**Kick-off: artificial-muscle demonstration hand**

A materials laboratory has a shape-memory polyethylene fibre that pulls when warmed. At fairs and lectures it can only show loose fibres, which persuades nobody. It wants a bench demonstrator: a child's left below-elbow prosthetic hand whose fingers are closed by this fibre, working in plain view. Nobody will wear it. We expect to build 10 a year.

**Fibre (given):** recovers 28 MPa at 105 °C, begins to melt at 135 °C, and must be stretched with 1 MPa as it cools. Any diameter up to 1 mm.

**Targets**
- Palm no wider than 75 mm; elbow axis to fingertip no more than 300 mm.
- No more than 400 g on the bench stand, clamp included.
- Each finger lifts 10 g. The hand closes in 60 s.
- It shows a fist, and the index finger alone.
- Elbow, wrist and thumb are posed by hand and stay put. Elbow at least 100°, wrist at least 75° each way.
- Visitors will handle it: allow 5 N on a finger pad.
- A 12 mm round-ended test finger must not touch any heated part from the front.
- One switch cuts all power, and the hand then opens by itself.
- Laboratory staff change the muscles with hand tools, without taking the hand apart.

**Fits to:** an ordinary three-prong laboratory clamp opening to 60 mm, and a 12 V supply with a 5.5 × 2.1 mm plug. Draw no more than 9 W.

**Cost:** €1,500 an arm in parts and labour, and no more than €1,000 of tooling in all.

We are a small instrument and prototype workshop. We have machine tools, sheet and laser work, several kinds of 3D printing, small-batch moulding and electronics assembly, and outside suppliers for castings, springs, gears, extrusions, coatings and catalogue parts.

---

**How little the fibre gives**

I start at the fingertip. Ten grams weigh 0.098 N. The middle finger is the longest: its pad lies 52 mm from the knuckle and 24 mm from the middle joint. If both joints bend together, the knuckle must supply 0.098 × (52 + 24) = 7.5 mN·m, and up to 2.7 more for the finger's own weight when it lies level. That is small, but so is the muscle.

A straight fibre shortens too little, so I twist it and wind it into a coil. A hairpin of 0.9 mm fibre has two strands wound together on a 1.55 mm radius, 5.25 turns each, 25 mm long. Untwisting gives 2 × 0.12 × 28 MPa × 0.9³ × 2π / 10.8 mm = 2.8 N, and the hot coil's own spring adds about 1.2 N. Three hairpins, one behind the other, pull 12 N. Such a muscle serves the index finger. Middle and ring finger share one of 1 mm fibre, which pulls 3 × (3.9 N untwisting + 1.67 N spring) = 16.7 N. The little finger gets five hairpins of 0.5 mm fibre, about 7 N, which are softer to stretch back.

Four muscles would free every finger, but would split 9 W four ways. The brief asks only for a fist and a lone index finger, so three will do. A fourth anchor stays spare.

**From muscle to finger**

The palm is 60 mm long and must hold the thumb and cords. The muscles therefore go in the forearm, where the stump's socket would be, behind an open window.

Closing a knuckle by 75° draws in 11.2 mm of cord. I could tie the index finger's cord straight to its muscle. The coil would then work over 45% of its length, and stretching it back cold would take 0.73 N/mm × 11.2 = 8.2 N, leaving about 4 N of the 12. Instead each cord runs through a ring on the muscle and back up to a fixed bracket. The muscle moves 5.6 mm, or 22%, and stretches back with 4.1 N. The cord still gets about 3.5 N after the ring's friction, and all coils stay at least 8.7 mm from solid.

For middle and ring: (16.7 − 5.2 N of return spring) / 2.29 for the two falls with friction = 5.0 N. Times 6.4 mm of lever and 0.88 for the guides, less 6 mN·m for two elastics, leaves 22 mN·m, or 11 for each finger. A straight, level finger with its load asks up to 10.2. Fibre of 0.9 mm with a 3.0 N spring would leave only 8, enough for the load but not for the finger's own weight as well.

A cord carried on over the middle joint would cost several more millimetres of stroke. A 1 mm phosphor bronze link inside the finger bends that joint with the knuckle and takes no cord. With 5 N on the pad it carries most in the closed hand: 5 × 24.4 / 2.43 = 50 N, or 29 MPa across its eye.

In the palm the cords turn only on PTFE: a 2.5 mm liner runs from under each knuckle through the wrist's centre.

**Opening without power**

The switch must leave an open hand, so the return is passive. Stretching the index finger's cooling muscle takes 1 MPa × 6 strands × 0.64 mm² = 3.8 N, and 4.1 N if it has gone cold while closed. The thicker fibre of middle and ring takes 4.7 N as it cools, and the little finger's muscle 2.0 N. Steel springs on the bracket give 3.9 N (index), 5.2 N (middle and ring) and 2.1 N (little finger), and each finger's elastic adds about 0.65 N. With the palm down the fingers' weight uses up nearly all of the elastics' pull, so each spring has to be enough by itself. Springs of 3.0 and 1.5 N would leave middle, ring and little finger partly closed. The little finger pays for its stronger spring with about 1.5 mN·m of lift.

**Heat behind a window**

Hot air would warm all the muscles at once and waste most of 9 W through the window. Each muscle lies instead in its own open channel of carbon-coated glass cloth. At 100 Ω a square, 15.5 mm between contacts and 31 mm round the channel give 50 Ω, so 12² / 50 = 2.9 W each. A liner of PTFE-coated glass cloth insulates fibre from heater. The thickest coils, those of middle and ring, hold about 0.25 g of fibre, which takes some 43 J to warm. In 60 s the heater gives 173 J, so the rest may be lost.

The channels are sunk in slots 5.9 mm wide in 17 mm of felt. The liner's edge lies 1.5 mm below the front; a 12 mm round end would sink in by 0.8 mm. That is safe at a light touch, but the felt is soft, and a hard push could end in a burn. A 2 mm pane of clear polycarbonate therefore covers the slots. It lies on the guide and on two posts, all screwed to the panel, so that the felt doesn't bear it. Pushed with 20 N midway, it bends by 20 × 34³ / (48 × 2300 MPa × 22.7 mm⁴) = 0.3 mm. A thermistor holds 105 °C and a 133 °C thermal fuse backs it up.

The panel behind is 4 mm phenolic laminate, which insulates and bears the heat. Aluminium would carry heat away and could short the contacts.

**A frame with no tooling money**

Moulds for the palm, forearm, cuff and six shapes of finger and thumb piece would use up €1,000 many times over. The frame is sintered PA12: it needs no tool, and it allows a hollow palm, cord channels and undercut sockets. Filament printing would need supports inside those channels. Loose powder has to get out, so palm and collar are open at a face. Pivot bores are reamed after sintering. Only the soft silicone fingertips are moulded, in simple tools. Mass also calls for hollow parts: the forearm's wall is 2.5 mm and the palm's 2.8 mm.

One 2 mm hardened pin, 64 mm long, carries all four knuckles through five lugs; a 1.5 mm pin beside it holds the links. Both slide in from the thumb side and are tight only in the far lug.

**Joints that stay where they are put**

If the arm is held by its cuff, the forearm and hand, about 0.22 kg at 105 mm, load a level elbow with 0.23 N·m. On each side three disc springs press with 190 N on a steel washer keyed to the post. With friction at 0.16 and mean radii of 5.1 and 3.8 mm, two sides hold 2 × 190 × 8.9 × 0.16 = 0.54 N·m. A screw resets it as the plastic wears. At the wrist a wave washer presses with 55 N: 55 × 14 mm × 0.16 = 0.12 N·m on one face, against 0.07 N·m if even 0.22 kg hung at the palm's edge, 32.5 mm from that axis. The thumb's ball root squeezes an O-ring by 28%. Pegs stop all three.

**Putting it together and changing muscles**

Fingers are built first and pinned into the palm. Hand, collar and forearm are drawn together by three M3 × 35 screws from below. The spring bracket goes up inside the forearm with springs and cord ends already on it. Panel, felt, heaters, muscles, guide, pane, controls and board form one cassette, which slides in from the elbow and is held by slots and one screw. Then the spring wires are hooked on, each cord is wound into its ring and drawn to length under its finger screw, and the cuff goes on last.

To change muscles, staff take off the cuff, slacken the finger screws, free rings and wires, undo the cassette's screw and slide it out. On the bench, three screws in front free the pane, the rear anchor nuts free the controls, and two guide screws behind these free the muscles. Each is changed complete with the metal ferrule that its fibres are melted into. The hand stays whole.

**Check against the brief**

- Palm width: met, 65 mm of 75. Reach: met, 269 mm of 300 at the middle finger.
- Mass: not yet shown. The estimate is 383 g with the clamp, against 400 g, so the arm must be weighed.
- 10 g a finger: not proven. Middle and ring finger in the worst pose, straight and level with the palm up: (16.7 − 5.2) / 2.29 × 6.4 × 0.88 − 6 = 22 mN·m, or 11 for each finger, against as much as 10.2. On assumed friction that is less than a tenth to spare, so the lift must be measured. Index and little finger: to be tested.
- Closing in 60 s: to be tested.
- Fist and lone index finger: met in mechanism and wiring, with the thumb set open; the controller's program is still to be written. Middle and ring finger close together.
- Elbow 120° and wrist 90° each way: met, against 100° and 75°. Holding a pose: met at the elbow by about two to one on assumed friction; wrist and thumb to be tested.
- 5 N on a pad: link sound at 29 MPa, as even soft phosphor bronze yields only at about 130; pins, fork, stops and palm to be tested.
- Test finger: met from the front, since the pane covers the slots and a push of 20 N takes only 0.3 mm of the 1.5 mm behind it. Whether its face and the idle muscles behind it stay cool has to be tested before release, since a hot face could burn too.
- Switch and self-opening: the switch cuts everything. Opening is to be tested with the pane on, which slows the cooling. With the palm down the springs work almost alone while the muscles cool: 5.2 N against 4.7 for middle and ring, 3.9 N against 3.8 for the index finger and 2.1 N against 2.0 for the little finger. With so little to spare, all four must be tried with the palm down too. If held closed until cold, the index finger's muscle takes 4.1 N and that of middle and ring 4.1 × (1 / 0.9)⁴ = 6.2 N, so with the palm down these three fingers stay partly closed until their muscles are warmed and let go once more. With the power cut that can't happen, so this case misses the brief. Springs of over 4.1 and 6.2 N would cure it, but leave middle and ring only 9.9 mN·m each against 10.2. Their muscle therefore needs more fibre too, to be worked out before release.
- Muscle change: met, with spare muscles made up in their ferrules beforehand.
- Clamp: met, the forearm is 48 mm wide there. Supply: plug and voltage met. Power is about 8.8 W with the controller and is to be measured, since heater cloth 3% low in resistance would pass 9 W. The cloth must be picked by resistance, or the controller made to limit the heaters.
- Cost: not costed; parts and labour have to be priced against €1,500 and the moulds against €1,000. Sintering, catalogue screws and springs, and moulds for the caps only serve it.

Two more weak spots stay open. The fuse opens only 2 K below melting, so the thermistor has to do the daily work. Should that fail, the fibre may melt first, so a fuse that opens lower yet bears 105 °C must be found. And the palm is thin outside the thumb's pin, so a hard knock on the thumb will break it there first; that wall has to be thickened.

design.py (build123d, millimetres) builds the pieces and their assembly, and ends with product, the parts list, where each made piece names the folder of its shop programs. Its other words: bodies: what moves as one, the first standing still; joins: how the copies of a body hold; joints: a tree, each at 0 in the pose drawn; after: joints that move first; flexible: thin and springy; stops: copies that meet at the end of a range; loops: pins that close a linkage; couples: gears, screws, belts and cables; springs: their two ends; cables: drawn only; order: each copy with the way it comes from, and how far; show: about six seconds of the product at work; stands: false if it is held, hung or bolted down; mounted: what a wall, door or bench holds; yearly: how many are made in a year; spec: the ratings, loads, sizes and flows of such a product; drives: what moves each axis; tools: tool points with their payload; harnesses: wires and cables with their ends, holds and runs, cut to length. Part 1 of 3:

FILE: design.py
"""Bench demonstrator of shape-memory polyethylene muscles: the frame of a child's left below-elbow prosthesis in a laboratory clamp.
The muscle cassette takes the place of the stump's socket, so the arm is not worn."""

from functools import cache
from itertools import pairwise
from math import acos, atan2, copysign, cos, degrees, dist, exp, hypot, pi, radians, sin, sqrt, tan

from build123d import *


# Axes. Z runs from the elbow to the fingertips, the palm faces -Y, and bending is positive about +X.
ELBOW_Z = 90  # also the cuff's reach
FOREARM_L = 125
COLLAR_L = 22
PALM_L = 60
ELBOW_RANGE, ELBOW_POSE = 120, 10
WRIST_RANGE = 90  # each way
FINGER_RANGE = 75
THUMB_SHUT, THUMB_POSE, THUMB_OPEN = 17, 40, 80  # from Z
SIDE_PLAY = 0.3

# Pins, each knurled at the end that goes in last. Their bores are reamed to the second size.
# The pins are drawn plain and the bores as sintered
PIN_D, PIN_RUNS, PIN_SLIDES, PIN_TIGHT = 2, (2.12, 2.15), (2, 2.02), (1.96, 1.98)
LINK_PIN_D, LINK_PIN_SLIDES, LINK_PIN_TIGHT = 1.5, (1.5, 1.52), (1.46, 1.48)
LINK_PIN_POINT = (0.3, 1.5)  # tip and length of the taper that picks up the links' eyes
KNUCKLE_PIN_L, LINK_PIN_L, JOINT_PIN_L, LINK_DOWEL_L = 64, 62, {"full": 12, "slim": 10}, 6
PIN_LEAD, PIN_KNURL = 0.3, 1.5

# Fingers: place across the palm, first segment's length, build, knuckle angle as it stands
FINGERS = {"index": (-23.5, 24, "full", 0), "middle": (-7.5, 28, "full", 16), "ring": (8.5, 24, "full", 16), "little": (22, 20, "slim", 0)}
HUB_W = {"full": 12, "slim": 10}
FORK_W = {"full": 13.2, "slim": 11.2}
TONGUE_W = {"full": 7.2, "slim": 6.2}
HUB_R, FORK_R, TONGUE_R = 6.5, 5.4, 5
HUB_DEPTH, FORK_DEPTH = 12.4, 10.4
FORK_FLOOR = 2.5  # below the middle pin
HEEL_Y, FORK_STOP = 8.8, (-70, -30)  # the knuckle's heel, and the angles of the stop in the fork
CORD_SCREW_Z, CORD_SCREW_Y = 12.5, -6.8
CORD_SCREW_D, CORD_SCREW_L, CORD_PILOT = 1.8, 4, 1.4
CORD_SEAT_D, CORD_CLAMPED = 3.8, 0.6  # the flat under the screw, and the cord as squeezed on it
CORD_Y = CORD_SCREW_Y + CORD_CLAMPED / 2
CORD_D, CORD_CORE_D = 1, 0.5
PEG_Z, PEG_TILT, PEG_LEAN = 8.5, 10, {"full": 0, "slim": -2}
CAPS = {"full": (5.7, 26, 1), "slim": (4.7, 22, 0.7), "thumb": (6.1, 17, 0)}  # radius, length, bow
CAP_PAD = 0.25
CAP_WALL, CAP_TIP, CAP_BEAD = 1.7, 3, 0.35
CRANK, CRANK_KNUCKLE, CRANK_MIDDLE = 3.2, 51, 156  # the link's pins round the two joints
LINK_X, LINK_T, LINK_W, LINK_EYE, LINK_HOLE, LINK_BLEND, LINK_SLIT = -1.2, 1, 2, 3.3, 1.6, 1.5, 1.5
ELASTIC_D, ELASTIC_X, ELASTIC_Y, ELASTIC_WAY = 0.8, 1.35, 3.4, 1.8
HUB_DRUM, TONGUE_DRUM = 5, 3.2  # radii that the elastic lies on
TIP_KNOT = (ELASTIC_X, -0.4, 16)

# Thumb
THUMB_AT, THUMB_LEAN = (-16, -21.5, 20), -6
THUMB_BALL_R, THUMB_ROOT_R, THUMB_NECK_R = 7.2, 6.4, 5.6
THUMB_SHANK, THUMB_BEND, THUMB_BEND_R = 27, 28, 14
THUMB_PIN_L, THUMB_PIN_END = 22, 11.5  # its knurled end lies so far from the ball's middle, in the mound's thick side
THUMB_RING_D, THUMB_RING_CORD, THUMB_RING_BACK = 9, 2, 5.3  # squeezed by 28%
THUMB_STOP_HALF, THUMB_STOP_W = 16, 4  # half the stop peg's angle, and its width

# Palm: height above the collar, half width, front, back, fullness of the section
PALM_ROWS = [(0, 16.5, -16.5, 16.5, 2), (4, 19.8, -16.3, 16, 2.1), (8, 22.4, -16, 15.5, 2.25), (13, 24.9, -15.5, 14.9, 2.45),
             (18, 27, -15, 14.4, 2.65), (24, 29, -14.5, 14, 2.9), (30, 30.5, -14, 13.6, 3.1), (36, 31.5, -13.4, 13, 3.4), (42, 32.2, -12.8, 12.3, 3.8),
             (48, 32.5, -12, 11.5, 4.2), (54, 32.5, -11.1, 10.6, 4.8), (60, 32.3, -10.1, 9.7, 5.2), (66, 31.6, -9, 8.8, 5.5)]
MOUND_Y, MOUND_TOP_R, MOUND_FOOT_R, MOUND_HEEL = -28.5, 6.5, 21.5, 6
MOUND_FLANK = 6  # fullness of its outer side, which holds the thumb's pin
SOCKET_RIM_Y = -27
PALM_WALL, PALM_FLOOR, PALM_ROOF = 2.8, 7, 50
DECK_Z, LUG_TOP = PALM_L - 4.2, PALM_L + 5.3
CORD_HOLE_Y, CORD_HOLE_Z, CORD_RAKE = -7, DECK_Z - 2, 22  # where the cord turns, at the bottom of its notch
LINER_D, LINER_BORE, LINER_MOUTH_R, LINER_WAY = 2.5, 1.5, 0.3, 7.8
LINER_EXITS = {"index": (-1.75, 1.75), "middle": (-1.75, -1.75), "ring": (1.75, -1.75), "little": (1.75, 1.75)}
COVER_T, COVER_GAP, COVER_LEDGE = 1.6, 0.3, 1.6
COVER_OUTLINE = [(-19.5, 53, 4), (25, 53, 7), (18, 27, 40), (16, 4.5, 5.3), (4.7, 4.5, 5.3), (4.7, 35.5, 17), (-19.5, 40.5, 4)]  # x, z, corner radius
COVER_SCREWS = [(16.6, -10, 46, 6.5), (10.5, -12.2, 10.2, 4.7)]  # the head's seat, and the recess's diameter
PILOT_D, BOSS_D, SCREW_CLEAR = 1.7, 6, 2.5  # for 2.2 mm thread-forming screws

# Wrist
COLLAR_FOOT_D, COLLAR_TOP_D = 37, 32.4
GROOVES, GROOVE_W, GROOVE_DEPTH = 20, 1.1, 1.2
SPIGOT_D, CORD_BORE, WRIST_PLAY, COLLAR_WALL, COLLAR_PILLAR_D = 24, 9, 0.5, 1.8, 6.4
REGISTER_D, REGISTER_H, REGISTER_FLAT = 26, 1.5, 11
WRIST_SCREWS, WRIST_SCREW_R, WRIST_SCREW_L = 3, 8.3, 35
INSERT_D, INSERT_L = 4, 5
END_WALL, WAVE_GAP, WAVE_BORE, WAVE_D, WAVE_T = 6, 1.2, 25, 31.5, 0.35
PLATE_D, PLATE_T, PLATE_RECESS = 33, 3.5, 1
PLATE_Z = FOREARM_L - END_WALL - WAVE_GAP - PLATE_T
WRIST_STOP = (13.6, 16.2, 2, 9)  # the peg's radii, height and half angle

# Forearm: height above the elbow, half width, half depth
FOREARM_ROWS = [(-15, 33.6, 31.5), (5, 33.5, 31.3), (25, 32.7, 30.7), (45, 31.3, 29.7), (65, 29.5, 28.3), (85, 27, 26.3), (105, 23.8, 23.6), (FOREARM_L, 21.7, 21.7)]
WALL = 2.5
WINDOW = [(30.3, -14), (29.6, 10), (27.3, 30), (24, 48), (19.8, 61), (15, 69.7), (8, 74.3), (0, 75)]
PAWS = [(-5.6, 96.3, -1), (8.8, 82.4, -1), (3, 82, 1), (8, 45.5, 1)]  # x, z, front or back
PAW_TOES = [(2.2, 7.6, 5), (5.1, 4.5, 14)]  # across, up, splay
STUD_Y, STUD_Z, STUD_X = -7, 61, 31.5
SHOE_PAD = [(16, 84, 17, 20, 2.3), (21, 84, 13.3, 18, 2.8), (26, 84, 10.3, 16.4, 3.4), (30.3, 84, 9, 15.8, 4)]  # out, height, half depth, half length, fullness
SHOE_CLAWS = [(14, 79, 22, 17, 2), (21, 79, 17.3, 11.5, 2.4), (28, 79, 13.5, 8, 3.6), (35.5, 79, 12, 7, 5)]
FAIRING = [(8, 39.5, 7), (18, 39.4, 6.8), (28, 37.8, 5.6), (35, 34.9, 4), (38, 31.6, 2.5)]  # height, out, half depth

# Elbow
EAR_IN, EAR_OUT, EAR_R = 30, 34, 10
ARM_IN, ARM_OUT, ARM_R = 34.5, 39.5, 12.8
POST_D, POST_HEAD_D, POST_HEAD_T, POST_IN, POST_OUT = 5, 9, 1, 31, 38.1
POST_THREAD, POST_PITCH, POST_FLATS, POST_LEAD = 3, 0.5, 7, 0.3
POST_KEY, POST_KEY_L = 4.2, 2.3  # the flats that hold the thrust washer
POST_BORE, CAP_WASHER_T, ELBOW_SCREW_L = (5.12, 5.15), 0.8, 8
THRUST_SEAT, THRUST_T, THRUST_PLAY = 36.7, 0.8, 0.15
DISCS, DISC_D, DISC_BORE, DISC_T, DISC_STACK = 3, 10, 5.2, 0.4, 1.5
CAP_WASHER_X = THRUST_SEAT + THRUST_T + DISC_STACK
ELBOW_STOP = (10.5, 15.5, 315, 20)  # the peg's radii, place on the arm and half angle
ELBOW_STOP_L = 4

# Cuff: height, middle across, middle in depth, half width, half depth, fullness, wall at the sides
CUFF_X, CUFF_R, CUFF_TOP = -7, 38, -10
CUFF_Y, CUFF_WALL = 8, 2.2
CUFF_ROWS = [(15, 0, 0, 38.3, 46, 2.4, 4.3), (7.5, 0, 0, 39.3, 46, 2.4, 5.3), (0, 0, 0, ARM_OUT, 46, 2.4, 5.5), (-7.5, 0, 1, 39.6, 45, 2.3, 5.5),
             (-15, -0.6, 3, 39.8, 43, 2.2, 4.8), (-22.5, -3.3, 6, 39.6, 40, 2.1, 3.8), (-30, -6.5, 7.7, 38.3, 38.3, 2, 2.6),
             *[(-37.5 - 7.5 * i, CUFF_X, CUFF_Y, CUFF_R, CUFF_R, 2, CUFF_WALL) for i in range(9)]]
CUFF_GAP, CUFF_GAP_AT = 46, 293  # the opening that the strap crosses
CUFF_PAW = (37, -24)
PAD_ARC = (27, 114)
PAD_T, PAD_TOP, PAD_L = 3, -31, 44
STRAP_W, STRAP_T, STRAP_Z, STRAP_LOOPS = 25, 1.5, -60, (25, 155)

# Muscle cassette, in the forearm's frame
PANEL_W, PANEL_TOP = 47, 58
PANEL_T, PANEL_Y, PANEL_FOOT, PANEL_R = 4, 1.6, -29, 2
PANEL_BACK = PANEL_Y + PANEL_T
ANCHOR_Z, ANCHOR_PITCH = -12.5, 8.5
ANCHORS = [-20 + i * ANCHOR_PITCH for i in range(4)]
ANCHOR_D, ANCHOR_L, ANCHOR_HOLE, ANCHOR_NUT_T, ANCHOR_BAR_T = 2.5, 25, 2.9, 2, 2
BUNDLE, EYE_ROOM = 8.8, 1  # from a muscle's rear coil to its front one, and an outer eye's room on the anchor
EYE_Y = PANEL_Y - 2 * ANCHOR_NUT_T - (BUNDLE + EYE_ROOM) / 2  # of the middle coil
MUSCLES = {"index": (ANCHORS[0], 6.5), "middle": (ANCHORS[1], 4.8), "little": (ANCHORS[2], 3.1)}  # anchor, lean toward the wrist
PULLED_BY = {"index": "index", "middle": "middle", "ring": "middle", "little": "little"}
FELT_T, FELT_W, GUARD_T, GUARDS, GUARD_SIDES, GUARD_FOOT = 2, 48, 5, 3, (-24.5, 11), -19
FELT_Y = PANEL_Y - FELT_T
GUIDE_SIDES, GUIDE_FOOT, GUIDE_TOP, GUIDE_FRONT = (-22, 4), 11, 22.5, FELT_Y - GUARDS * GUARD_T
GUIDE_OPENING, GUIDE_END_PLAY, GUIDE_RING_SLOT, GUIDE_OVERRUN = 3.6, 0.5, 2.4, 0.6
GUIDE_SCREWS, GUIDE_BOSS_H = [(-19, 24.5), (6, 16)], 6
GUIDE_PEGS, GUIDE_PEG_D, GUIDE_PEG_L = [(-18, 16), (-1, 16)], 2.5, 2
PANE_T, PANE_SIDES, PANE_FOOT, PANE_TOP = 2, (-24, 10), -27, 20
PANE_POSTS = [(-19, -23), (6, -23)]
PANE_SCREWS = [*PANE_POSTS, GUIDE_SCREWS[1]]  # the upper one enters the guide
BOARD_W, BOARD_H, BOARD_T, BOARD_Y, BOARD_Z, BOARD_HOLE_X, BOARD_HOLE = 38, 25, 1.6, 11, 42.5, 15.5, 2.4
FASCIA_Y, FASCIA_T, FASCIA_SIDES, FASCIA_Z, GUSSET_T = 30, 2, (-20, 23.5), 6, 1.6
JACK_X, JACK_Z, BUTTON_X, BUTTON_Z, SWITCH_X, SUPPLY_PLUG_X, HEATER_PLUG_X = -8.5, 3.8, 1.5, 11.3, 15, 13, -8.5
BUTTON_THREAD, BUTTON_PITCH, BUTTON_NECK, BUTTON_NUT_T = 7, 0.75, 6, 2
VOLTS, HEATER_OHMS, HEATER_CELSIUS = 12, 50, 105
CARRIER_T, CARRIER_SCREW_Z, CARRIER_SEAT_Y, CARRIER_PILOT = 3, 28, 26.5, 2.3
CARRIER_TONGUE_W, SHELF_Z, SPINE_X = 16, ANCHOR_Z + 3.7, 13

COILS = {"plied": (0.9, 1.55, 5.25, 0), "thick": (1, 1.55, 5.25, 0), "looped": (0.5, 0.75, 17.75, 1.2)}  # fibre, coil radius, turns of each strand, its coil's axis from the middle
HAIRPINS = {"plied": 3, "thick": 3, "looped": 5}  # a muscle is so many coiled hairpins, one behind the other
SPACER_D, SPACER_BORE, SPACER_L = 4, 2.6, {"plied": 3.5, "thick": 3.4, "looped": 1.6}  # between their eyes
WOUND = {"index": "plied", "middle": "thick", "little": "looped"}
COIL_NECK, COIL_START, COIL_L, COIL_LEAD, COIL_TAIL = 1.5, 3.5, 25, 1.5, 1  # in the open hand
COIL_PHASE = 35  # the coil begins so many degrees round from the eye
FALLS = 2  # each cord runs through the ring and back up, so a muscle moves half as far as its cord
FERRULE_W, FERRULE_L, FERRULE_TOP_W, FERRULE_TAPER = 4.6, 5, 2.4, 30
FERRULE_FLOOR, FERRULE_EDGE, FERRULE_HOLE, FERRULE_HOLE_X = 1.5, 0.3, 1.1, 1.2
FERRULE_WINDOW = [(5.5, FERRULE_FLOOR, 0.55), (5.5, 3, 0.55), (0, 4, 0.55)]  # half of it: y, z, corner radius
FIBRE_HEADS = {"plied": (1.2, 0.5), "thick": (1.2, 0.5), "looped": (0.6, 0.35)}  # width and height
RING_R, RING_WIRE, RING_RISE, CORD_IN_RING = 2.7, 0.8, 5.4, 24  # the rise is from the ferrule's foot; a cord lies so many degrees beside the spring wire
TROUGH_W, TROUGH_R, TROUGH_L, TROUGH_RIM = 5, 1.5, 19.5, BUNDLE + 2.2  # inside the liner
SKIN_T, FABRIC_T, FABRIC_MARGIN, STRIP_T, STRIP_W = 0.15, 0.3, 0.5, 0.1, 1.5
HEATER_FOOT, HEATER_L, HEATER_BACK = COIL_START + FABRIC_MARGIN, TROUGH_L - 2 * FABRIC_MARGIN, TROUGH_W / 2 + SKIN_T + FABRIC_T
STRIPS = (HEATER_FOOT, HEATER_FOOT + HEATER_L - STRIP_W)
FUSE_Z, FUSE_SIZE, SENSOR_Z, SENSOR_SIZE, PANEL_SLOT_W = 12.5, (4, 2.3, 5.2), 17.8, (1.6, 1.6, 4), 5

# Return springs, up in the forearm
SPRINGS = {"index": (0.4, 28), "middle": (0.45, 30), "little": (0.35, 30)}  # wire, turns
SPRING_D, SPRING_L, SPRING_G = 4.2, 42, 81500  # the length is over the hooks, as fitted; MPa
HOOK_WIRE, HOOK_R, HOOK_TURN, HOOK_L = 0.6, 1.3, 300, 39.5
BRACKET_D, BRACKET_T, BRACKET_TOP, BRACKET_LIP, BRACKET_FOOT, BRACKET_BAR_Y = 34, 2.5, 110, 103, 93, -9.7
BRACKET_SEAT_Y, BRACKET_SEAT_W, BRACKET_SCREW_Z, BRACKET_PEG_Z, BRACKET_PEG_D = 18.5, 10, 103.5, 96.5, 3.5
SPRING_PEG_D, SPRING_NECK_D = 3, 2.4
CORD_ENDS, CORD_END_Y = {"index": -8, "middle": -4.5, "ring": -1, "little": 5}, -12.7

# Laboratory clamp, in the forearm's frame
SLEEVE_D, PRONG_D, PRONG_ANGLE, PRONG_L = 6.5, 4, 27, 21
PRONGS = [(-30.1, 107.5), (30.6, 104), (26.6, 127.8)]  # the knee of each
CLAMP_Y, CLAMP_Z, CLAMP_ROD_D = 50, 115, 8
BOSS_Y, BOSS_SCREWS = 72, (128.5, 108)


def polar(radius, angle):
    return radius * cos(radians(angle)), radius * sin(radians(angle))


def turned(point, angle):
    """A point (y, z) of a segment, bent by that angle."""
    return polar(hypot(*point), degrees(atan2(point[1], point[0])) + angle)


LINK_FOOT, LINK_HEAD = polar(CRANK, CRANK_KNUCKLE), polar(CRANK, CRANK_MIDDLE)
ON_BASE = (Align.CENTER, Align.CENTER, Align.MIN)
HANGING = (Align.CENTER, Align.CENTER, Align.MAX)


def link_length(length):
    return round(dist(LINK_FOOT, (LINK_HEAD[0], length + LINK_HEAD[1])), 2)


def middle_angle(length, knuckle):
    """The bend that the link gives the middle joint at that knuckle angle."""
    y, z = turned(LINK_FOOT, -knuckle)
    span = hypot(y, z - length)
    spread = degrees(acos((span**2 + CRANK**2 - link_length(length) ** 2) / (2 * span * CRANK)))
    return degrees(atan2(z - length, y)) % 360 - spread - CRANK_MIDDLE


def cord_span(knuckle):
    """The free cord between a finger's screw and the palm."""
    return dist(turned((CORD_Y, CORD_SCREW_Z), knuckle), (CORD_HOLE_Y, CORD_HOLE_Z - PALM_L))


def shortening(knuckle):
    """How far the muscle has pulled at that knuckle angle."""
    return (cord_span(0) - cord_span(knuckle)) / FALLS


STROKE = shortening(FINGER_RANGE)
COIL_LENGTHS = {name: round(COIL_L - STROKE * FINGERS[name][3] / FINGER_RANGE, 1) for name in MUSCLES}  # as the fingers stand


def side(x=0):
    """Sketch plane (y, z), facing +X."""
    return Plane.YZ.offset(x)


def front(y=0):
    """Sketch plane (x, z), facing -Y."""
    return Plane.XZ.offset(-y)


def level(z=0):
    return Plane.XY.offset(z)


def disc(plane, diameter, at=(0, 0)):
    with BuildSketch(plane) as sketch:
        with Locations(at):
            Circle(diameter / 2)
    return sketch.sketch


def outline(plane, corners, grow=0):
    """A polygon of corners (u, v) or (u, v, radius)."""
    with BuildSketch(plane) as sketch:
        points = [c[:2] for c in corners]
        area = sum(a[0] * b[1] - a[1] * b[0] for a, b in zip(points, points[1:] + points[:1]))
        Polygon(*(points if area > 0 else points[::-1]), align=None)
        for u, v, *radius in corners:
            if radius:
                fillet(sketch.vertices().sort_by_distance((u, v, 0))[0], radius[0])
        if grow:
            offset(amount=grow)
    return sketch.sketch


def sector(plane, inner, outer, start, end):
    with BuildSketch(plane) as sketch:
        with BuildLine():
            for radius in (inner, outer):
                CenterArc((0, 0), radius, start, end - start)
            for angle in (start, end):
                Line(polar(inner, angle), polar(outer, angle))
        make_face()
    face = sketch.sketch.face()
    return face if face.normal_at().dot(plane.z_dir) > 0 else -face


def oval_points(half_u, half_v, fullness, middle=(0, 0), count=24):
    """Points round a section: fullness 2 is an ellipse, 6 nearly square."""
    ways = [polar(1, 90 + 360 * i / count) for i in range(count)]
    reach = [(abs(u) ** fullness + abs(v) ** fullness) ** (-1 / fullness) for u, v in ways]
    return [(middle[0] + half_u * u * r, middle[1] + half_v * v * r) for (u, v), r in zip(ways, reach)]


def section(plane, points):
    edge = Edge.make_spline([Vector(p) for p in points], periodic=True, parameters=list(range(len(points) + 1)))
    return plane * Face(Wire([edge]))


def rod(start, end, diameter):
    way = Vector(end) - Vector(start)
    return Solid.make_cylinder(diameter / 2, way.length, Plane(start, z_dir=way))


def across(path, diameter):
    """The round section at the start of a path."""
    return disc(Plane(path @ 0, z_dir=path % 0), diameter)


# Fingers


@cache
def first_segment(length, build):
    hub, fork, slot = HUB_W[build], FORK_W[build], TONGUE_W[build] + 2 * SIDE_PLAY
    rows = [(-7, hub, HUB_DEPTH, 1.5), (0, hub, HUB_DEPTH, 1.7), (7, hub, HUB_DEPTH - 0.3, 2.6), ((length + 7) / 2, hub + 0.4, 11.3, 3.2),
            (length, fork, FORK_DEPTH, 2.4), (length + 6, fork - 2, FORK_DEPTH - 0.6, 1.8)]
    with BuildPart() as segment:
        for z, width, depth, radius in rows:
            with BuildSketch(level(z)):
                RectangleRounded(width, depth, radius)
        loft()
        with BuildSketch(side()):
            Circle(HUB_R)
            with Locations((0, length)):
                Circle(FORK_R)
            Polygon((HUB_R, 0), (FORK_R, length), (-FORK_R, length), (-HUB_R, 0), align=None)
        extrude(amount=fork, both=True, mode=Mode.INTERSECT)
        # A heel lands on the palm's ledge when the finger is straight, and a flat on its deck at full bend
        extrude(outline(side(), [(5, 0), (HEEL_Y, 0), (HEEL_Y, 2.5, 4), (5, 11)]), hub / 2 - 1.8, both=True)
        deck = DECK_Z - PALM_L
        landing = [turned(point, -FINGER_RANGE) for point in ((-3.2, -5.8), (-5, deck), (-12, deck), (-12, -9))]
        extrude(outline(side(), landing), fork, both=True, mode=Mode.SUBTRACT)
        # Fork
        with BuildSketch(side()):
            with Locations((0, length)):
                Circle(TONGUE_R + 0.5)
            with Locations((0, length - FORK_FLOOR)):
                Rectangle(20, 10, align=(Align.CENTER, Align.MIN))
        extrude(amount=slot / 2, both=True, mode=Mode.SUBTRACT)
        extrude(sector(side().shift_origin((0, 0, length)), TONGUE_DRUM + 0.4, TONGUE_R + 0.8, *FORK_STOP), slot / 2, both=True)
        # Curved slot that clears the link pin
        with BuildSketch(side()):
            SlotArc(Edge.make_circle(CRANK, start_angle=CRANK_KNUCKLE - FINGER_RANGE, end_angle=CRANK_KNUCKLE), LINK_PIN_D + 2 * SIDE_PLAY)
            Circle(PIN_RUNS[0] / 2)
            with Locations((0, length)):
                Circle(PIN_TIGHT[0] / 2)
        extrude(amount=fork, both=True, mode=Mode.SUBTRACT)
        # Tunnel for the link; in the straight finger its neck holds the link's eye within 0.45 of the link pin's line
        tunnel = [(0.4, -8), (5.2, -8), (5.2, 0.6), (4.75, 2.1), (3.8, 3.6), (2.2, length / 2), (0.4, length - 3), (-4.3, length - 3), (-2.1, length / 2), (0, 2.5)]
        extrude(outline(side(LINK_X), tunnel), LINK_SLIT / 2, both=True, mode=Mode.SUBTRACT)
        # Groove and channel for the elastic
        extrude(sector(side(ELASTIC_X), HUB_DRUM, 7.4, -110, 66), ELASTIC_WAY / 2, both=True, mode=Mode.SUBTRACT)
        with Locations((ELASTIC_X, ELASTIC_Y, 4.6)):
            Box(ELASTIC_WAY, ELASTIC_WAY, length, align=ON_BASE, mode=Mode.SUBTRACT)
        # Flat on which the screw clamps the cord; slackened, it lets the cord's length be set
        extrude(disc(front(CORD_SCREW_Y + CORD_CLAMPED), CORD_SEAT_D, (0, CORD_SCREW_Z)), -1.5)
        extrude(disc(front(), CORD_PILOT, (0, CORD_SCREW_Z)), 10, mode=Mode.SUBTRACT)
    return segment.part


def make_first_segment():
    return first_segment(*FINGERS["index"][1:3])


def make_long_first_segment():
    return first_segment(*FINGERS["middle"][1:3])


def make_little_first_segment():
    return first_segment(*FINGERS["little"][1:3])


@cache
def peg(build):
    """The core of a fingertip: a bead keeps the cap on and a flat keeps it from turning"""
    radius, length = CAPS[build][0] - CAP_WALL, CAPS[build][1] - CAP_TIP
    end = radius - 0.8
    with BuildPart() as core:
        revolve(outline(front(), [(0, 0), (radius, 0), (radius, 1.5), (radius + CAP_BEAD, 1.9), (radius + CAP_BEAD, 2.5), (radius - 0.2, 4.2),
                                  (end, length, end - 0.5), (0, length)]), Axis.Z)
        extrude(outline(side(), [(radius - 0.7, -1), (8, -1), (8, length), (end - 0.7, length)]), 8, both=True, mode=Mode.SUBTRACT)
    return core.part


PEG_PLACE = {build: Pos(0, 0, PEG_Z) * Rot(PEG_TILT, lean, 0) for build, lean in PEG_LEAN.items()}


@cache
def end_segment(build):
    width, radius = TONGUE_W[build], CAPS[build][0] - 0.15
    with BuildPart() as segment:
        with BuildSketch(side()):
            Circle(TONGUE_R)
            Polygon((4.6, 0), (4, PEG_Z - 0.4), (-2.9, PEG_Z - 1.2), (-2.9, 0), align=None)
        extrude(amount=width / 2, both=True)
        shoulder = [(0, -2.7), (radius - 1.5, -2.7), (radius, -0.9, 1), (radius, 0), (0, 0)]
        revolve(outline(Plane(PEG_PLACE[build] * front().location), shoulder), Axis.Z.located(PEG_PLACE[build]))
        add(peg(build).moved(PEG_PLACE[build]))
        with BuildSketch(side()):
            Circle(PIN_RUNS[0] / 2)
            with Locations(LINK_HEAD):
                Circle(LINK_PIN_TIGHT[0] / 2)
        extrude(amount=width, both=True, mode=Mode.SUBTRACT)
        # Recess whose ends meet the fork's stop
        extrude(sector(side(), TONGUE_DRUM, TONGUE_R + 1, FORK_STOP[0] - FINGER_RANGE, FORK_STOP[1]), width, both=True, mode=Mode.SUBTRACT)
        # Slit for the link; groove, channel and knot pocket for the elastic
        extrude(outline(side(LINK_X), [(-6, 3.3), (-6, -6), (0.6, -6), (-1.1, 3.3)]), LINK_SLIT / 2, both=True, mode=Mode.SUBTRACT)
        extrude(sector(side(ELASTIC_X), TONGUE_DRUM, 6.5, -110, 48), ELASTIC_WAY / 2, both=True, mode=Mode.SUBTRACT)
        _, y, z = TIP_KNOT
        extrude(outline(side(ELASTIC_X), [(2.5, 2.2), (2.5 + ELASTIC_WAY, 2.6), (y + ELASTIC_WAY / 2, z), (y - ELASTIC_WAY / 2, z)]),
                ELASTIC_WAY / 2, both=True, mode=Mode.SUBTRACT)
        extrude(outline(side(-1), [(y - 1.4, z - 1.6, 0.6), (6, z - 1.6), (6, z + 1.8), (y - 1.4, z + 1.8, 0.6)]), 8, mode=Mode.SUBTRACT)
    return segment.part


def make_end_segment():
    return end_segment("full")


def make_little_end_segment():
    return end_segment("slim")


@cache
def cap_skin(build):
    """A bowed fingertip with a full pad in front and a nail behind."""
    radius, length, bow = CAPS[build]
    dome = 1.4 * radius
    shank = length - dome
    steps = round(shank / 1.8)
    rows = [(shank * i / steps, radius + CAP_PAD * sin(pi / 2 * i / steps) ** 4) for i in range(steps + 1)]
    rows += [(shank + dome * sin(radians(a)), (radius + CAP_PAD) * cos(radians(a))) for a in (13, 26, 39, 52, 64, 76, 86)]
    with BuildPart() as skin:
        for z, r in rows:
            with BuildSketch(Plane((0, bow * (4.2 - 5.4 * z / length) * z / length, z), x_dir=(0, 1, 0), z_dir=(0, 0, 1))):
                Circle(r)
        loft()
        nail = [(radius + 2, shank - 0.8), (radius - 0.6 + 0.3 * bow, shank - 0.4), (radius - 2 - bow, length), (radius + 2, length)]
        extrude(outline(side(), nail), radius + 1, both=True, mode=Mode.SUBTRACT)
    return skin.part


def tip_cap(build):
    with BuildPart() as cap:
        add(cap_skin(build))
        add(peg(build), mode=Mode.SUBTRACT)
    return cap.part


def make_finger_cap():
    return tip_cap("full")


def make_little_cap():
    return tip_cap("slim")


def make_thumb_cap():
    return tip_cap("thumb")


def finger_link(length):
    """Bends the middle joint with the knuckle"""
    span = link_length(length)
    with BuildPart() as link:
        with BuildSketch() as blank:
            Rectangle(span, LINK_W, align=(Align.MIN, Align.CENTER))
            with Locations((0, 0), (span, 0)):
                Circle(LINK_EYE / 2)
            fillet([v for v in blank.vertices() if abs(abs(v.Y) - LINK_W / 2) < 0.01], LINK_BLEND)
            with Locations((0, 0), (span, 0)):
                Circle(LINK_HOLE / 2, mode=Mode.SUBTRACT)
        extrude(amount=LINK_T)
    return link.part


def make_link():
    return finger_link(FINGERS["index"][1])


def make_long_link():
    return finger_link(FINGERS["middle"][1])


def make_short_link():
    return finger_link(FINGERS["little"][1])


def pin(diameter, length):
    with BuildPart() as part:
        Cylinder(diameter / 2, length, align=ON_BASE)
        chamfer(part.edges().filter_by(GeomType.CIRCLE), PIN_LEAD)
    return part.part


def make_knuckle_pin():
    return pin(PIN_D, KNUCKLE_PIN_L)


def make_link_pin():
    radius, (tip, taper) = LINK_PIN_D / 2, LINK_PIN_POINT
    with BuildPart() as part:
        revolve(outline(front(), [(0, 0), (radius - PIN_LEAD, 0), (radius, PIN_LEAD), (radius, LINK_PIN_L - taper), (tip / 2, LINK_PIN_L), (0, LINK_PIN_L)]), Axis.Z)
    return part.part


def make_joint_pin():
    return pin(PIN_D, JOINT_PIN_L["full"])


def make_short_joint_pin():
    return pin(PIN_D, JOINT_PIN_L["slim"])


def make_link_dowel():
    return pin(LINK_PIN_D, LINK_DOWEL_L)


def make_thumb_pin():
    return pin(PIN_D, THUMB_PIN_L)


def thumb_station(bend):
    """The thumb's section so far round its bend."""
    return Pos(0, THUMB_BEND_R, THUMB_SHANK) * Rot(-bend, 0, 0) * Pos(0, -THUMB_BEND_R, 0)


THUMB_TIP = thumb_station(THUMB_BEND) * Rot(0, 0, 180)  # the pad faces the fingers


def make_thumb():
    with BuildPart() as thumb:
        shank = [disc(level(THUMB_SHANK * i / 4), 2 * (THUMB_ROOT_R + (THUMB_NECK_R - THUMB_ROOT_R) * i / 4)) for i in range(5)]
        loft(shank + [disc(Plane(thumb_station(THUMB_BEND * part)), 2 * THUMB_NECK_R + part / 2) for part in (0.5, 1)])
        Sphere(THUMB_BALL_R)
        add(peg("thumb").moved(THUMB_TIP))
        extrude(disc(side(), PIN_RUNS[0]), 10, both=True, mode=Mode.SUBTRACT)
        # Groove for the socket's stop peg
        extrude(sector(side(), 5.2, 8, -THUMB_OPEN - THUMB_STOP_HALF, THUMB_STOP_HALF - THUMB_SHUT), THUMB_STOP_W / 2 + SIDE_PLAY, both=True, mode=Mode.SUBTRACT)
    return thumb.part


# Palm

SOCKET = Pos(THUMB_AT) * Rot(0, THUMB_LEAN, 0)


@cache
def palm_body(inset=0):
    """The palm's skin with the ball of the thumb, or the room so far inside it."""
    sections = []
    for z, half, face, back, fullness in PALM_ROWS:
        points = []
        for x, y in oval_points(half - inset, (back - face) / 2 - inset, fullness, (0, (face + back) / 2), 48):
            if y < 0 and not inset:
                near = min(max((MOUND_FOOT_R - dist((x, z), THUMB_AT[::2])) / (MOUND_FOOT_R - MOUND_TOP_R), 0), 1)
                y += (MOUND_Y - y) * sin(near * pi / 2) ** 2 * (1 - (1 - y / face) ** MOUND_FLANK) * min(z / MOUND_HEEL, 1)
            points.append((x, y))
        sections.append(section(level(z), points))
    with BuildPart() as body:
        loft(sections)
    return body.part


def cover_layer(grow):
    """All that lies in front of the cover's seat, within its outline."""
    with BuildPart() as layer:
        extrude(outline(front(-3), COVER_OUTLINE, grow), 20)
        add(palm_body(COVER_T), mode=Mode.SUBTRACT)
    return layer.part


def palm_room():
    """The hollow of the palm, round the cover's two screw pillars"""
    with BuildPart() as room:
        add(palm_body(PALM_WALL))
        with Locations((0, 0, PALM_FLOOR)):
            Box(80, 60, PALM_ROOF - PALM_FLOOR, align=ON_BASE, mode=Mode.INTERSECT)
        extrude(outline(front(-7.5), COVER_OUTLINE, -COVER_LEDGE), 15)
        for x, y, z, _ in COVER_SCREWS:
            extrude(disc(front(y + COVER_T), BOSS_D + 1, (x, z)), -30, mode=Mode.SUBTRACT)
    return room.part


def cord_point(x, depth):
    """A point of a cord's channel, so far below its mouth."""
    return Vector(x, CORD_HOLE_Y, CORD_HOLE_Z) + Vector(0, *polar(depth, CORD_RAKE - 90))


def register(plane, play=0):
    """The flatted spigot that centres and clocks the palm on the collar"""
    with BuildSketch(plane) as sketch:
        Circle(REGISTER_D / 2 + play)
        with Locations((0, -REGISTER_FLAT - play)):
            Rectangle(REGISTER_D, 10, align=(Align.CENTER, Align.MAX), mode=Mode.SUBTRACT)
    return sketch.sketch


WRIST_SCREW_PLACES = [polar(WRIST_SCREW_R, 90 + 360 * i / WRIST_SCREWS) for i in range(WRIST_SCREWS)]


def make_palm():
    with BuildPart() as palm:
        add(palm_body())
        crown = [(SOCKET_RIM_Y, -1), (20, -1), (20, DECK_Z - 5), (4.5, LUG_TOP, 6), (-4.5, LUG_TOP, 4), (-7.5, DECK_Z + 2, 2), (SOCKET_RIM_Y, DECK_Z - 10)]
        extrude(outline(side(), crown), 40, both=True, mode=Mode.INTERSECT)
        shoulder = [(40, -1), (40, PALM_L - 9), (29, LUG_TOP, 2), (26, LUG_TOP + 1)]
        extrude(outline(front(), shoulder + [(-x, *rest) for x, *rest in shoulder[::-1]]), 40, both=True, mode=Mode.INTERSECT)
        extrude(register(level()), -REGISTER_H)
        add(cover_layer(COVER_GAP), mode=Mode.SUBTRACT)
        add(palm_room(), mode=Mode.SUBTRACT)
        extrude(disc(level(-REGISTER_H), LINER_WAY), REGISTER_H + PALM_FLOOR + 1, mode=Mode.SUBTRACT)
        for x, _, build, _ in FINGERS.values():
            # Pocket between two knuckle lugs, with a deck in front
            with BuildSketch(side(x)):
                with Locations((0, PALM_L)):
                    Circle(HUB_R + 0.5)
                Polygon((-15, DECK_Z), (0, DECK_Z), (HUB_R + 0.5, PALM_L), (15, PALM_L), (15, LUG_TOP + 3), (-15, LUG_TOP + 3), align=None)
            extrude(amount=HUB_W[build] / 2 + SIDE_PLAY, both=True, mode=Mode.SUBTRACT)
            # Notch in which the cord leaves the palm; the liner butts against its sides, so that the cord turns on PTFE only
            notch = [(-15, DECK_Z - 1.2), (CORD_HOLE_Y - 3, DECK_Z - 1.5), (CORD_HOLE_Y - 1.3, CORD_HOLE_Z - 0.6), (CORD_HOLE_Y, CORD_HOLE_Z - 1.3),
                     (CORD_HOLE_Y + 0.9, CORD_HOLE_Z - 0.3), (CORD_HOLE_Y + 0.9, DECK_Z + 1), (-15, DECK_Z + 1)]
            extrude(outline(side(x), notch), 0.9, both=True, mode=Mode.SUBTRACT)
            # The liner's seat and the elastic's hole
            back = HUB_DRUM + ELASTIC_D / 2
            add([rod(cord_point(x, 0), cord_point(x, 7), LINER_D + 0.4),
                 rod((x + ELASTIC_X, back, PALM_L - 1), (x + ELASTIC_X, back - 1, PALM_ROOF - 1), ELASTIC_WAY + 0.2)], mode=Mode.SUBTRACT)
        # Both long pins slide in from the thumb side and are pressed for their last few millimetres only, into the far lug
        for (y, z), tight, slides, free in (((0, 0), PIN_TIGHT[0], PIN_SLIDES[0], PIN_D + 0.3), (LINK_FOOT, LINK_PIN_TIGHT[0], LINK_PIN_SLIDES[0], LINK_PIN_D + 0.3)):
            extrude(disc(side(), tight, (y, PALM_L + z)), 40, mode=Mode.SUBTRACT)
            extrude(disc(side(), slides, (y, PALM_L + z)), -40, mode=Mode.SUBTRACT)
            extrude(disc(side(), free, (y, PALM_L + z)), FINGERS["little"][0], both=True, mode=Mode.SUBTRACT)
        for x, y, z, _ in COVER_SCREWS:
            extrude(disc(front(y), PILOT_D, (x, z)), -11, mode=Mode.SUBTRACT)
        # Thumb socket
        bore, seat, floor = THUMB_BALL_R + SIDE_PLAY, THUMB_RING_BACK + THUMB_RING_CORD / 2, THUMB_BALL_R + 0.5
        ring = THUMB_RING_D / 2 + THUMB_RING_CORD
        socket = [(0, -8), (bore, -8), (bore, 2.5), (ring, 4), (ring, seat), (4.8, seat), (3, floor), (0, floor)]
        revolve(outline(Plane(SOCKET), socket), Axis.Y.located(SOCKET), mode=Mode.SUBTRACT)
        with BuildSketch(Plane(SOCKET * Rot(THUMB_SHUT - 1, 0, 0))):
            with Locations((0, -5)):
                SlotCenterToCenter(10, 2 * (THUMB_ROOT_R + SIDE_PLAY), rotation=90)
        extrude(amount=THUMB_SHANK, mode=Mode.SUBTRACT)
        hinge = Plane(SOCKET * side().location)
        extrude(sector(hinge, 5.6, floor + 0.5, -THUMB_STOP_HALF, THUMB_STOP_HALF), THUMB_STOP_W / 2, both=True)
        extrude(disc(hinge, PIN_TIGHT[0]), 16, both=True, mode=Mode.SUBTRACT)
        with Locations(*[(x, y, -REGISTER_H) for x, y in WRIST_SCREW_PLACES]):
            Cylinder(INSERT_D / 2, INSERT_L + 1.5, align=ON_BASE, mode=Mode.SUBTRACT)
    return palm.part


def make_palm_cover():
    with BuildPart() as cover:
        add(cover_layer(-COVER_GAP))
        for x, y, z, _ in COVER_SCREWS:
            extrude(disc(front(y + COVER_T), BOSS_D + 1, (x, z)), 8)
        add(palm_body(), mode=Mode.INTERSECT)
        for x, y, z, recess in COVER_SCREWS:
            loft([disc(front(y), 4.6, (x, z)), disc(front(y - 4), 2 * recess - 4.6, (x, z))], mode=Mode.SUBTRACT)
            extrude(disc(front(), SCREW_CLEAR, (x, z)), 20, mode=Mode.SUBTRACT)
    return cover.part


def liner_path(name):
    x, (u, v) = FINGERS[name][0], LINER_EXITS[name]
    with BuildLine() as path:
        start = Line(cord_point(x, 0), cord_point(x, 6))
        Spline(start @ 1, (u, v, PALM_FLOOR + 1), tangents=(start % 1, (0, 0, -1)))
        Line((u, v, PALM_FLOOR + 1), (u, v, -END_WALL - WAVE_GAP - PLATE_RECESS - COLLAR_L))
    return path.wire()


def make_liner(name):
    """PTFE tube with a rounded mouth, shut in between its seat under a knuckle and the wrist's retaining plate"""
    path = liner_path(name)
    with BuildPart() as liner:
        with BuildSketch(Plane(path @ 0, z_dir=path % 0)):
            Circle(LINER_D / 2)
            Circle(LINER_BORE / 2, mode=Mode.SUBTRACT)
        sweep(path=path)
        fillet(liner.edges().sort_by_distance(path @ 0)[0], LINER_MOUTH_R)
    return liner.part


# Wrist


def collar_room():
    """The hollow of the collar, round the cord tube and three screw pillars; the powder leaves at the top"""
    tube, spigot, floor = CORD_BORE / 2 + 1.5, SPIGOT_D / 2 - COLLAR_WALL, -END_WALL
    foot, top = (diameter / 2 - GROOVE_DEPTH - COLLAR_WALL for diameter in (COLLAR_FOOT_D, COLLAR_TOP_D))
    mouth, roof = REGISTER_FLAT - 0.4, COLLAR_L - REGISTER_H - COLLAR_WALL
    with BuildPart() as room:
        revolve(outline(front(), [(tube, floor), (spigot, floor), (spigot, 3), (foot, 3, 1), (top, roof, 1), (mouth, roof), (mouth, COLLAR_L), (tube, COLLAR_L)]), Axis.Z)
        with Locations(*WRIST_SCREW_PLACES):
            Hole(COLLAR_PILLAR_D / 2)
    return room.part


def make_collar():
    foot, top = COLLAR_FOOT_D / 2, COLLAR_TOP_D / 2
    with BuildPart() as collar:
        Cone(foot, top, COLLAR_L, align=ON_BASE)
        chamfer(collar.edges().filter_by(GeomType.CIRCLE), 0.5)
        Cylinder(SPIGOT_D / 2, END_WALL + WAVE_GAP + PLATE_RECESS, align=HANGING)
        chamfer(collar.edges().sort_by(Axis.Z)[0], 0.4)
        groove = [(foot - GROOVE_DEPTH, 0), (foot + 1, 0), (top + 1, COLLAR_L), (top - GROOVE_DEPTH, COLLAR_L)]
        for i in range(GROOVES):
            extrude(outline(front().rotated((0, 0, 360 * (i + 0.5) / GROOVES)), groove), GROOVE_W / 2, both=True, mode=Mode.SUBTRACT)
        extrude(register(level(COLLAR_L), WRIST_PLAY / 2), -REGISTER_H, mode=Mode.SUBTRACT)
        inner, outer, height, half = WRIST_STOP
        extrude(sector(level(), inner, outer, 90 - half, 90 + half), -height)
        Hole(CORD_BORE / 2)
        with Locations(*WRIST_SCREW_PLACES):
            Hole(3.4 / 2)
        add(collar_room(), mode=Mode.SUBTRACT)
    return collar.part


def make_retaining_plate():
    """Holds the hand on the forearm and loads the wave washer"""
    with BuildPart() as plate:
        Cylinder(PLATE_D / 2, PLATE_T, align=ON_BASE)
        with Locations(*LINER_EXITS.values()):
            Hole(LINER_BORE / 2 + 0.1)
        chamfer(plate.edges().group_by(Axis.Z)[0], 0.5)
        extrude(disc(level(PLATE_T), SPIGOT_D + WRIST_PLAY), -PLATE_RECESS, mode=Mode.SUBTRACT)
        with Locations(*WRIST_SCREW_PLACES):
            Hole(3.4 / 2)
    return plate.part


def make_wave_washer():
    """Three waves, at its fitted height"""
    rise = (WAVE_GAP - WAVE_T) / 2 + 0.03
    with BuildPart() as washer:
        for start in range(0, 360, 60):
            for angle in range(start, start + 61, 10):
                with BuildSketch(front().rotated((0, 0, angle))):
                    with Locations(((WAVE_BORE + WAVE_D) / 4, WAVE_GAP / 2 + rise * sin(radians(3 * angle)))):
                        Rectangle((WAVE_D - WAVE_BORE) / 2, WAVE_T)
            loft()
    return washer.part


# Forearm and cuff

SHELL_SCREWS = [(CARRIER_SEAT_Y + 2, CARRIER_SCREW_Z), (BRACKET_SEAT_Y + 2, BRACKET_SCREW_Z)]


def paw(plane, at):
    """A vent of one pad and four toes."""
    with BuildSketch(plane.shift_origin(plane.from_local_coords(at))) as sketch:
        half = [(1.5, 3.4), (2.5, 1.3), (4.5, 0.2), (5, -1.7), (3.3, -2.9)]
        with BuildLine():
            Spline((0, -1.9), *half[::-1], (0, 4.1), *[(-u, v) for u, v in half], periodic=True)
        make_face()
        for u, v, splay in PAW_TOES:
            for hand in (1, -1):
                with Locations((hand * u, v)):
                    Ellipse(1.25, 2.5, rotation=-hand * splay)
    return sketch.sketch


def forearm_body(inset=0):
    with BuildPart() as body:
        loft([section(level(z), oval_points(width - inset, depth - inset, 2)) for z, width, depth in FOREARM_ROWS])
        if inset:
            split(bisect_by=level(FOREARM_L - END_WALL), keep=Keep.BOTTOM)
            # Lugs for the panel's upper corners, and the seats of carrier and spring bracket
            for hand in (1, -1):
                with Locations((hand * (PANEL_W / 2 + 3.5), PANEL_Y + PANEL_T / 2, PANEL_TOP - 1)):
                    Box(10, PANEL_T + 4.4, 8, mode=Mode.SUBTRACT)
            extrude(disc(front(CARRIER_SEAT_Y), 10, (0, CARRIER_SCREW_Z)), -8, mode=Mode.SUBTRACT)
            with Locations((0, BRACKET_SEAT_Y, BRACKET_FOOT)):
                Box(BRACKET_SEAT_W, 8, BRACKET_TOP - BRACKET_FOOT, align=(Align.CENTER, Align.MIN, Align.MIN), mode=Mode.SUBTRACT)
        else:
            fillet(body.edges().sort_by(Axis.Z)[-1], 1.5)
    return body.part

def make_forearm():
    with BuildPart() as shell:
        add(forearm_body())
        # Shoe on the thumb side: a pad between two undercut claws
        loft([section(side(-x), oval_points(depth, length, fullness, (0, z))) for x, z, depth, length, fullness in SHOE_CLAWS])
        pad, claw = SHOE_PAD[-1][0], SHOE_CLAWS[-1][0]
        way = [(0.8 - pad, 9.2), (-pad - 2.4, 9.2), (-pad - 3.4, 7), (-claw - 1, 7)]
        extrude(outline(level(68), way + [(x, -y) for x, y in way[::-1]]), 25, mode=Mode.SUBTRACT)
        loft([section(side(-x), oval_points(depth, length, fullness, (0, z))) for x, z, depth, length, fullness in SHOE_PAD])
        # Fairing above the thumb-side hinge
        loft([section(level(z), oval_points((out - 28) / 2, depth, 3, (-(out + 28) / 2, 0))) for z, out, depth in FAIRING])
        extrude(disc(side(0.2 - EAR_OUT), 2 * ARM_R + 1.2), -10, mode=Mode.SUBTRACT)
        for hand in (1, -1):
            loft([disc(side(hand * x), d, (STUD_Y, STUD_Z)) for x, d in ((STUD_X - 4.5, 7), (STUD_X - 1.5, 4.8), (STUD_X, 3.2))])
            extrude(disc(side(hand * STUD_X), PILOT_D, (STUD_Y, STUD_Z)), 2.5, both=True, mode=Mode.SUBTRACT)
        add(forearm_body(WALL), mode=Mode.SUBTRACT)
        # Window
        with BuildSketch(front(-7.5)):
            with BuildLine():
                arch = Spline(*WINDOW, *[(-x, z) for x, z in WINDOW[-2::-1]])
                Line(arch @ 1, arch @ 0)
            make_face()
        extrude(amount=40, dir=(0, -1, 0), mode=Mode.SUBTRACT)
        # The wall runs out in two ears
        with BuildSketch(side()):
            with BuildLine():
                Spline((0.5 - EAR_R, 0), (-9.2, 14), (-11.3, 27), (-17, 46), (-36, 75))
                Polyline((-36, 75), (-36, -20), (36, -20), (36, 23.5))
                Spline((36, 23.5), (20, 15.5), (13, 7.5), (EAR_R - 0.5, 0))
                Line((EAR_R - 0.5, 0), (0.5 - EAR_R, 0))
            make_face()
        extrude(amount=45, both=True, mode=Mode.SUBTRACT)
        # Each ear has two stop shoulders, and a pocket that keeps the post's head flush and still
        _, outer, angle, half = ELBOW_STOP
        for hand in (1, -1):
            extrude(disc(side(hand * EAR_IN), 2 * outer), hand * (EAR_OUT - EAR_IN))
            extrude(sector(side(hand * EAR_IN), EAR_R, outer + 1, angle - ELBOW_RANGE - half, angle + half), hand * 5, mode=Mode.SUBTRACT)
            with BuildSketch(side(hand * POST_IN)):
                Circle(POST_HEAD_D / 2 + SIDE_PLAY)
                Rectangle(POST_FLATS + 2 * SIDE_PLAY, 2 * POST_HEAD_D, mode=Mode.INTERSECT)
            extrude(amount=-hand * 3, mode=Mode.SUBTRACT)
        extrude(disc(side(), POST_BORE[0]), 45, both=True, mode=Mode.SUBTRACT)
        for x, z, way in PAWS:
            extrude(paw(front(way * 12), (x, z)), 25, dir=(0, way, 0), mode=Mode.SUBTRACT)
        # Slots for the panel, with a lead-in
        near, far = PANEL_Y - 0.25, PANEL_BACK + 0.25
        slot = [(near - 1, PANEL_TOP - 5.5), (far + 1, PANEL_TOP - 5.5), (far, PANEL_TOP - 4), (far, PANEL_TOP + 0.4), (near, PANEL_TOP + 0.4), (near, PANEL_TOP - 4)]
        extrude(outline(side(), slot), PANEL_W / 2 + 0.25, both=True, mode=Mode.SUBTRACT)
        # Sunk screws of carrier and spring bracket, and the hole for the bracket's peg
        for y, z in SHELL_SCREWS:
            extrude(disc(front(), 3.3, (0, z)), -40, mode=Mode.SUBTRACT)
            extrude(disc(front(y), 6.2, (0, z)), -10, mode=Mode.SUBTRACT)
        extrude(disc(front(BRACKET_SEAT_Y), BRACKET_PEG_D + 0.5, (0, BRACKET_PEG_Z)), -2.5, mode=Mode.SUBTRACT)
        # Wrist bearing and the groove that limits its turn
        with Locations((0, 0, FOREARM_L)):
            CounterSinkHole((SPIGOT_D + WRIST_PLAY) / 2, (SPIGOT_D + WRIST_PLAY) / 2 + 0.3, END_WALL + 1, 90)
        inner, outer, height, half = WRIST_STOP
        swing = WRIST_RANGE + half
        extrude(sector(level(FOREARM_L), inner - SIDE_PLAY, outer + SIDE_PLAY, 90 - swing, 90 + swing), -height - 0.5, mode=Mode.SUBTRACT)
    return shell.part


CUFF_PLACE = Pos(CUFF_X, CUFF_Y, 0)


def cuff_side(angle):
    return Plane((CUFF_X, CUFF_Y, 0), x_dir=(*polar(1, angle + 90), 0), z_dir=(*polar(1, angle), 0))


def make_cuff():
    """An open band for the upper arm that rises into the two hinge arms."""
    with BuildPart() as cuff:
        loft([section(level(z), oval_points(width, depth, fullness, (x, y))) for z, x, y, width, depth, fullness, _ in CUFF_ROWS])
        loft([section(level(z), oval_points(width - wall, depth - CUFF_WALL, fullness, (x, y))) for z, x, y, width, depth, fullness, wall in CUFF_ROWS], mode=Mode.SUBTRACT)
        # The front slopes away to clear the forearm and its fairing at full bend
        with BuildSketch(side()):
            with BuildLine():
                eye = CenterArc((0, 0), ARM_R, 5, 243)
                Spline(eye @ 1, (-12, -19), (-20, -30), (-40, -60))
                Polyline((-40, -60), (-40, -100), (60, -100), (60, CUFF_TOP))
                FilletPolyline((60, CUFF_TOP), (ARM_R + 1, CUFF_TOP), eye @ 0, radius=7)
            make_face()
            Circle(ELBOW_Z, mode=Mode.INTERSECT)
        extrude(amount=60, both=True, mode=Mode.INTERSECT)
        gap = [(CUFF_GAP / 2, 0), (CUFF_GAP / 2, 13 - ELBOW_Z, 22), (CUFF_GAP / 2 + 12, -ELBOW_Z - 2)]
        extrude(outline(cuff_side(CUFF_GAP_AT), gap + [(-u, *rest) for u, *rest in gap[::-1]]), 50, mode=Mode.SUBTRACT)
        # Loops for the strap
        for angle in STRAP_LOOPS:
            out, end = CUFF_R + STRAP_T + 0.7, STRAP_W / 2 + 0.7
            root = CUFF_R - 1
            loop = [(root, end + 5), (out + 1.6, end + 1.5, 2), (out + 1.6, -end - 1.5, 2), (root, -end - 5), (root, -end), (out, -end), (out, end), (root, end)]
            extrude(outline(Plane(CUFF_PLACE * Pos(0, 0, STRAP_Z) * Rot(0, 0, angle) * front().location), loop), 3.5, both=True)
        # Bearing faces, stop pegs, pockets that guide the disc springs, and pivot bores
        inner, outer, angle, half = ELBOW_STOP
        extrude(disc(side(), 2 * outer + 1.2), ARM_IN, both=True, mode=Mode.SUBTRACT)
        for hand in (1, -1):
            extrude(sector(side(hand * (ARM_IN - ELBOW_STOP_L)), inner, outer, angle - half, angle + half), hand * (ELBOW_STOP_L + 3))
            extrude(disc(side(hand * THRUST_SEAT), DISC_D + 2 * SIDE_PLAY), hand * 5, mode=Mode.SUBTRACT)
        extrude(disc(side(), POST_BORE[0]), 45, both=True, mode=Mode.SUBTRACT)
        vent = cuff_side(CUFF_PAW[0])
        extrude(paw(vent, (0, CUFF_PAW[1])), 50, dir=vent.z_dir, mode=Mode.SUBTRACT)
    return cuff.part


POST_L = POST_OUT - POST_IN


def make_elbow_post():
    """Binding post with a flatted head and a flatted end, tapped through for the screw that sets the friction"""
    with BuildPart() as post:
        Cylinder(POST_D / 2, POST_L, align=HANGING)
        chamfer(post.edges().sort_by(Axis.Z)[0], POST_LEAD)
        with BuildSketch():
            Circle(POST_HEAD_D / 2)
            Rectangle(2 * POST_HEAD_D, POST_FLATS, mode=Mode.INTERSECT)
        extrude(amount=POST_HEAD_T)
        with BuildSketch(level(-POST_L)):
            Circle(POST_D)
            Rectangle(3 * POST_D, POST_KEY, mode=Mode.SUBTRACT)
        extrude(amount=POST_KEY_L, mode=Mode.SUBTRACT)
        Hole(POST_THREAD / 2)
    return post.part


def make_elbow_thrust_washer():
    """Spreads the disc springs' load on the cuff. Keyed to the post, it keeps the cuff's turning from springs and screw"""
    with BuildPart() as washer:
        with BuildSketch() as eye:
            Circle((POST_D + THRUST_PLAY) / 2)
            Rectangle(2 * POST_D, POST_KEY + THRUST_PLAY, mode=Mode.INTERSECT)
        extrude(disc(level(), DISC_D), THRUST_T)
        extrude(eye.sketch, THRUST_T, mode=Mode.SUBTRACT)
    return washer.part


def make_cuff_pad():
    with BuildPart() as pad:
        extrude(sector(level(), CUFF_R - CUFF_WALL - PAD_T, CUFF_R - CUFF_WALL, *PAD_ARC), PAD_L)
    return pad.part


def make_strap():
    """Hook-and-loop tape, lapped over the cuff's opening"""
    with BuildPart() as strap:
        Cylinder(CUFF_R + STRAP_T, STRAP_W)
        extrude(sector(level(), CUFF_R + 1, CUFF_R + 2 * STRAP_T, -55, 5), STRAP_W / 2, both=True)
        Hole(CUFF_R)
    return strap.part


# Muscle cassette


ANCHORED = {name: Pos(x, EYE_Y, ANCHOR_Z) * Rot(0, lean, 0) for name, (x, lean) in MUSCLES.items()}
ROWS = {kind: [BUNDLE * (i / (count - 1) - 0.5) for i in range(count)] for kind, count in HAIRPINS.items()}  # front to rear
FERRULE_Z = {name: COIL_START + length + COIL_LEAD for name, length in COIL_LENGTHS.items()}
FERRULE_OPEN = COIL_START + COIL_L + COIL_LEAD
HOOK_RISE = RING_RISE + RING_R - (RING_WIRE + HOOK_WIRE) / 2 + HOOK_R  # from the ferrule's foot to the middle of the spring wire's lower eye
SPRING_RISE = HOOK_RISE + HOOK_L + HOOK_R - (HOOK_WIRE + SPRINGS["index"][0]) / 2


def blend(a, u, b, v):
    """Two tangent arcs from a, heading along u, to b, heading along v."""
    a, b, u, v = Vector(a), Vector(b), Vector(u).normalized(), Vector(v).normalized()
    chord, along = b - a, (b - a).dot(u + v)
    reach = chord.dot(chord) / (along + sqrt(along**2 + 2 * (1 - u.dot(v)) * chord.dot(chord)))
    first = Edge.make_tangent_arc(a, u, (a + b + (u - v) * reach) / 2)
    return [first, Edge.make_tangent_arc(first @ 1, first % 1, b)]


def coil_path(name):
    _, radius, turns, apart = COILS[WOUND[name]]
    return Pos(apart, 0, COIL_START) * Rot(0, 0, COIL_PHASE) * Edge.make_helix(COIL_LENGTHS[name] / turns, COIL_LENGTHS[name], radius)


def fibre_head(name):
    """A hairpin's two ends are melted into one bar, which bears on the ferrule's floor and keeps them from untwisting"""
    width, height = FIBRE_HEADS[WOUND[name]]
    with BuildPart() as head:
        with BuildSketch(level(FERRULE_Z[name] + FERRULE_FLOOR)):
            SlotCenterToCenter(2 * FERRULE_HOLE_X, width)
        extrude(amount=height)
    return head.part


def muscle_strand(name, coil, lead_in, lead_out, headed):
    """From the bottom of the eye, through the coil, to the end in the ferrule. The other strand is the same, half a turn on."""
    fibre, end = COILS[WOUND[name]][0], FERRULE_Z[name] + FERRULE_FLOOR - COIL_TAIL
    eye, hole, tail = (ANCHOR_D + fibre) / 2, copysign(FERRULE_HOLE_X, (coil[-1] @ 1).X), 0 if headed else 2 * fibre_head(name).volume / (pi * fibre**2)
    return [Edge.make_tangent_arc((0, 0, -eye), (1, 0, 0), (eye, 0, 0)), Edge.make_line((eye, 0, 0), (eye, 0, COIL_NECK)),
            *blend((eye, 0, COIL_NECK), (0, 0, 1), coil[0] @ 0, lead_in), *coil,
            *blend(coil[-1] @ 1, lead_out, (hole, 0, end), (0, 0, 1)), Edge.make_line((hole, 0, end), (hole, 0, end + COIL_TAIL + tail))]
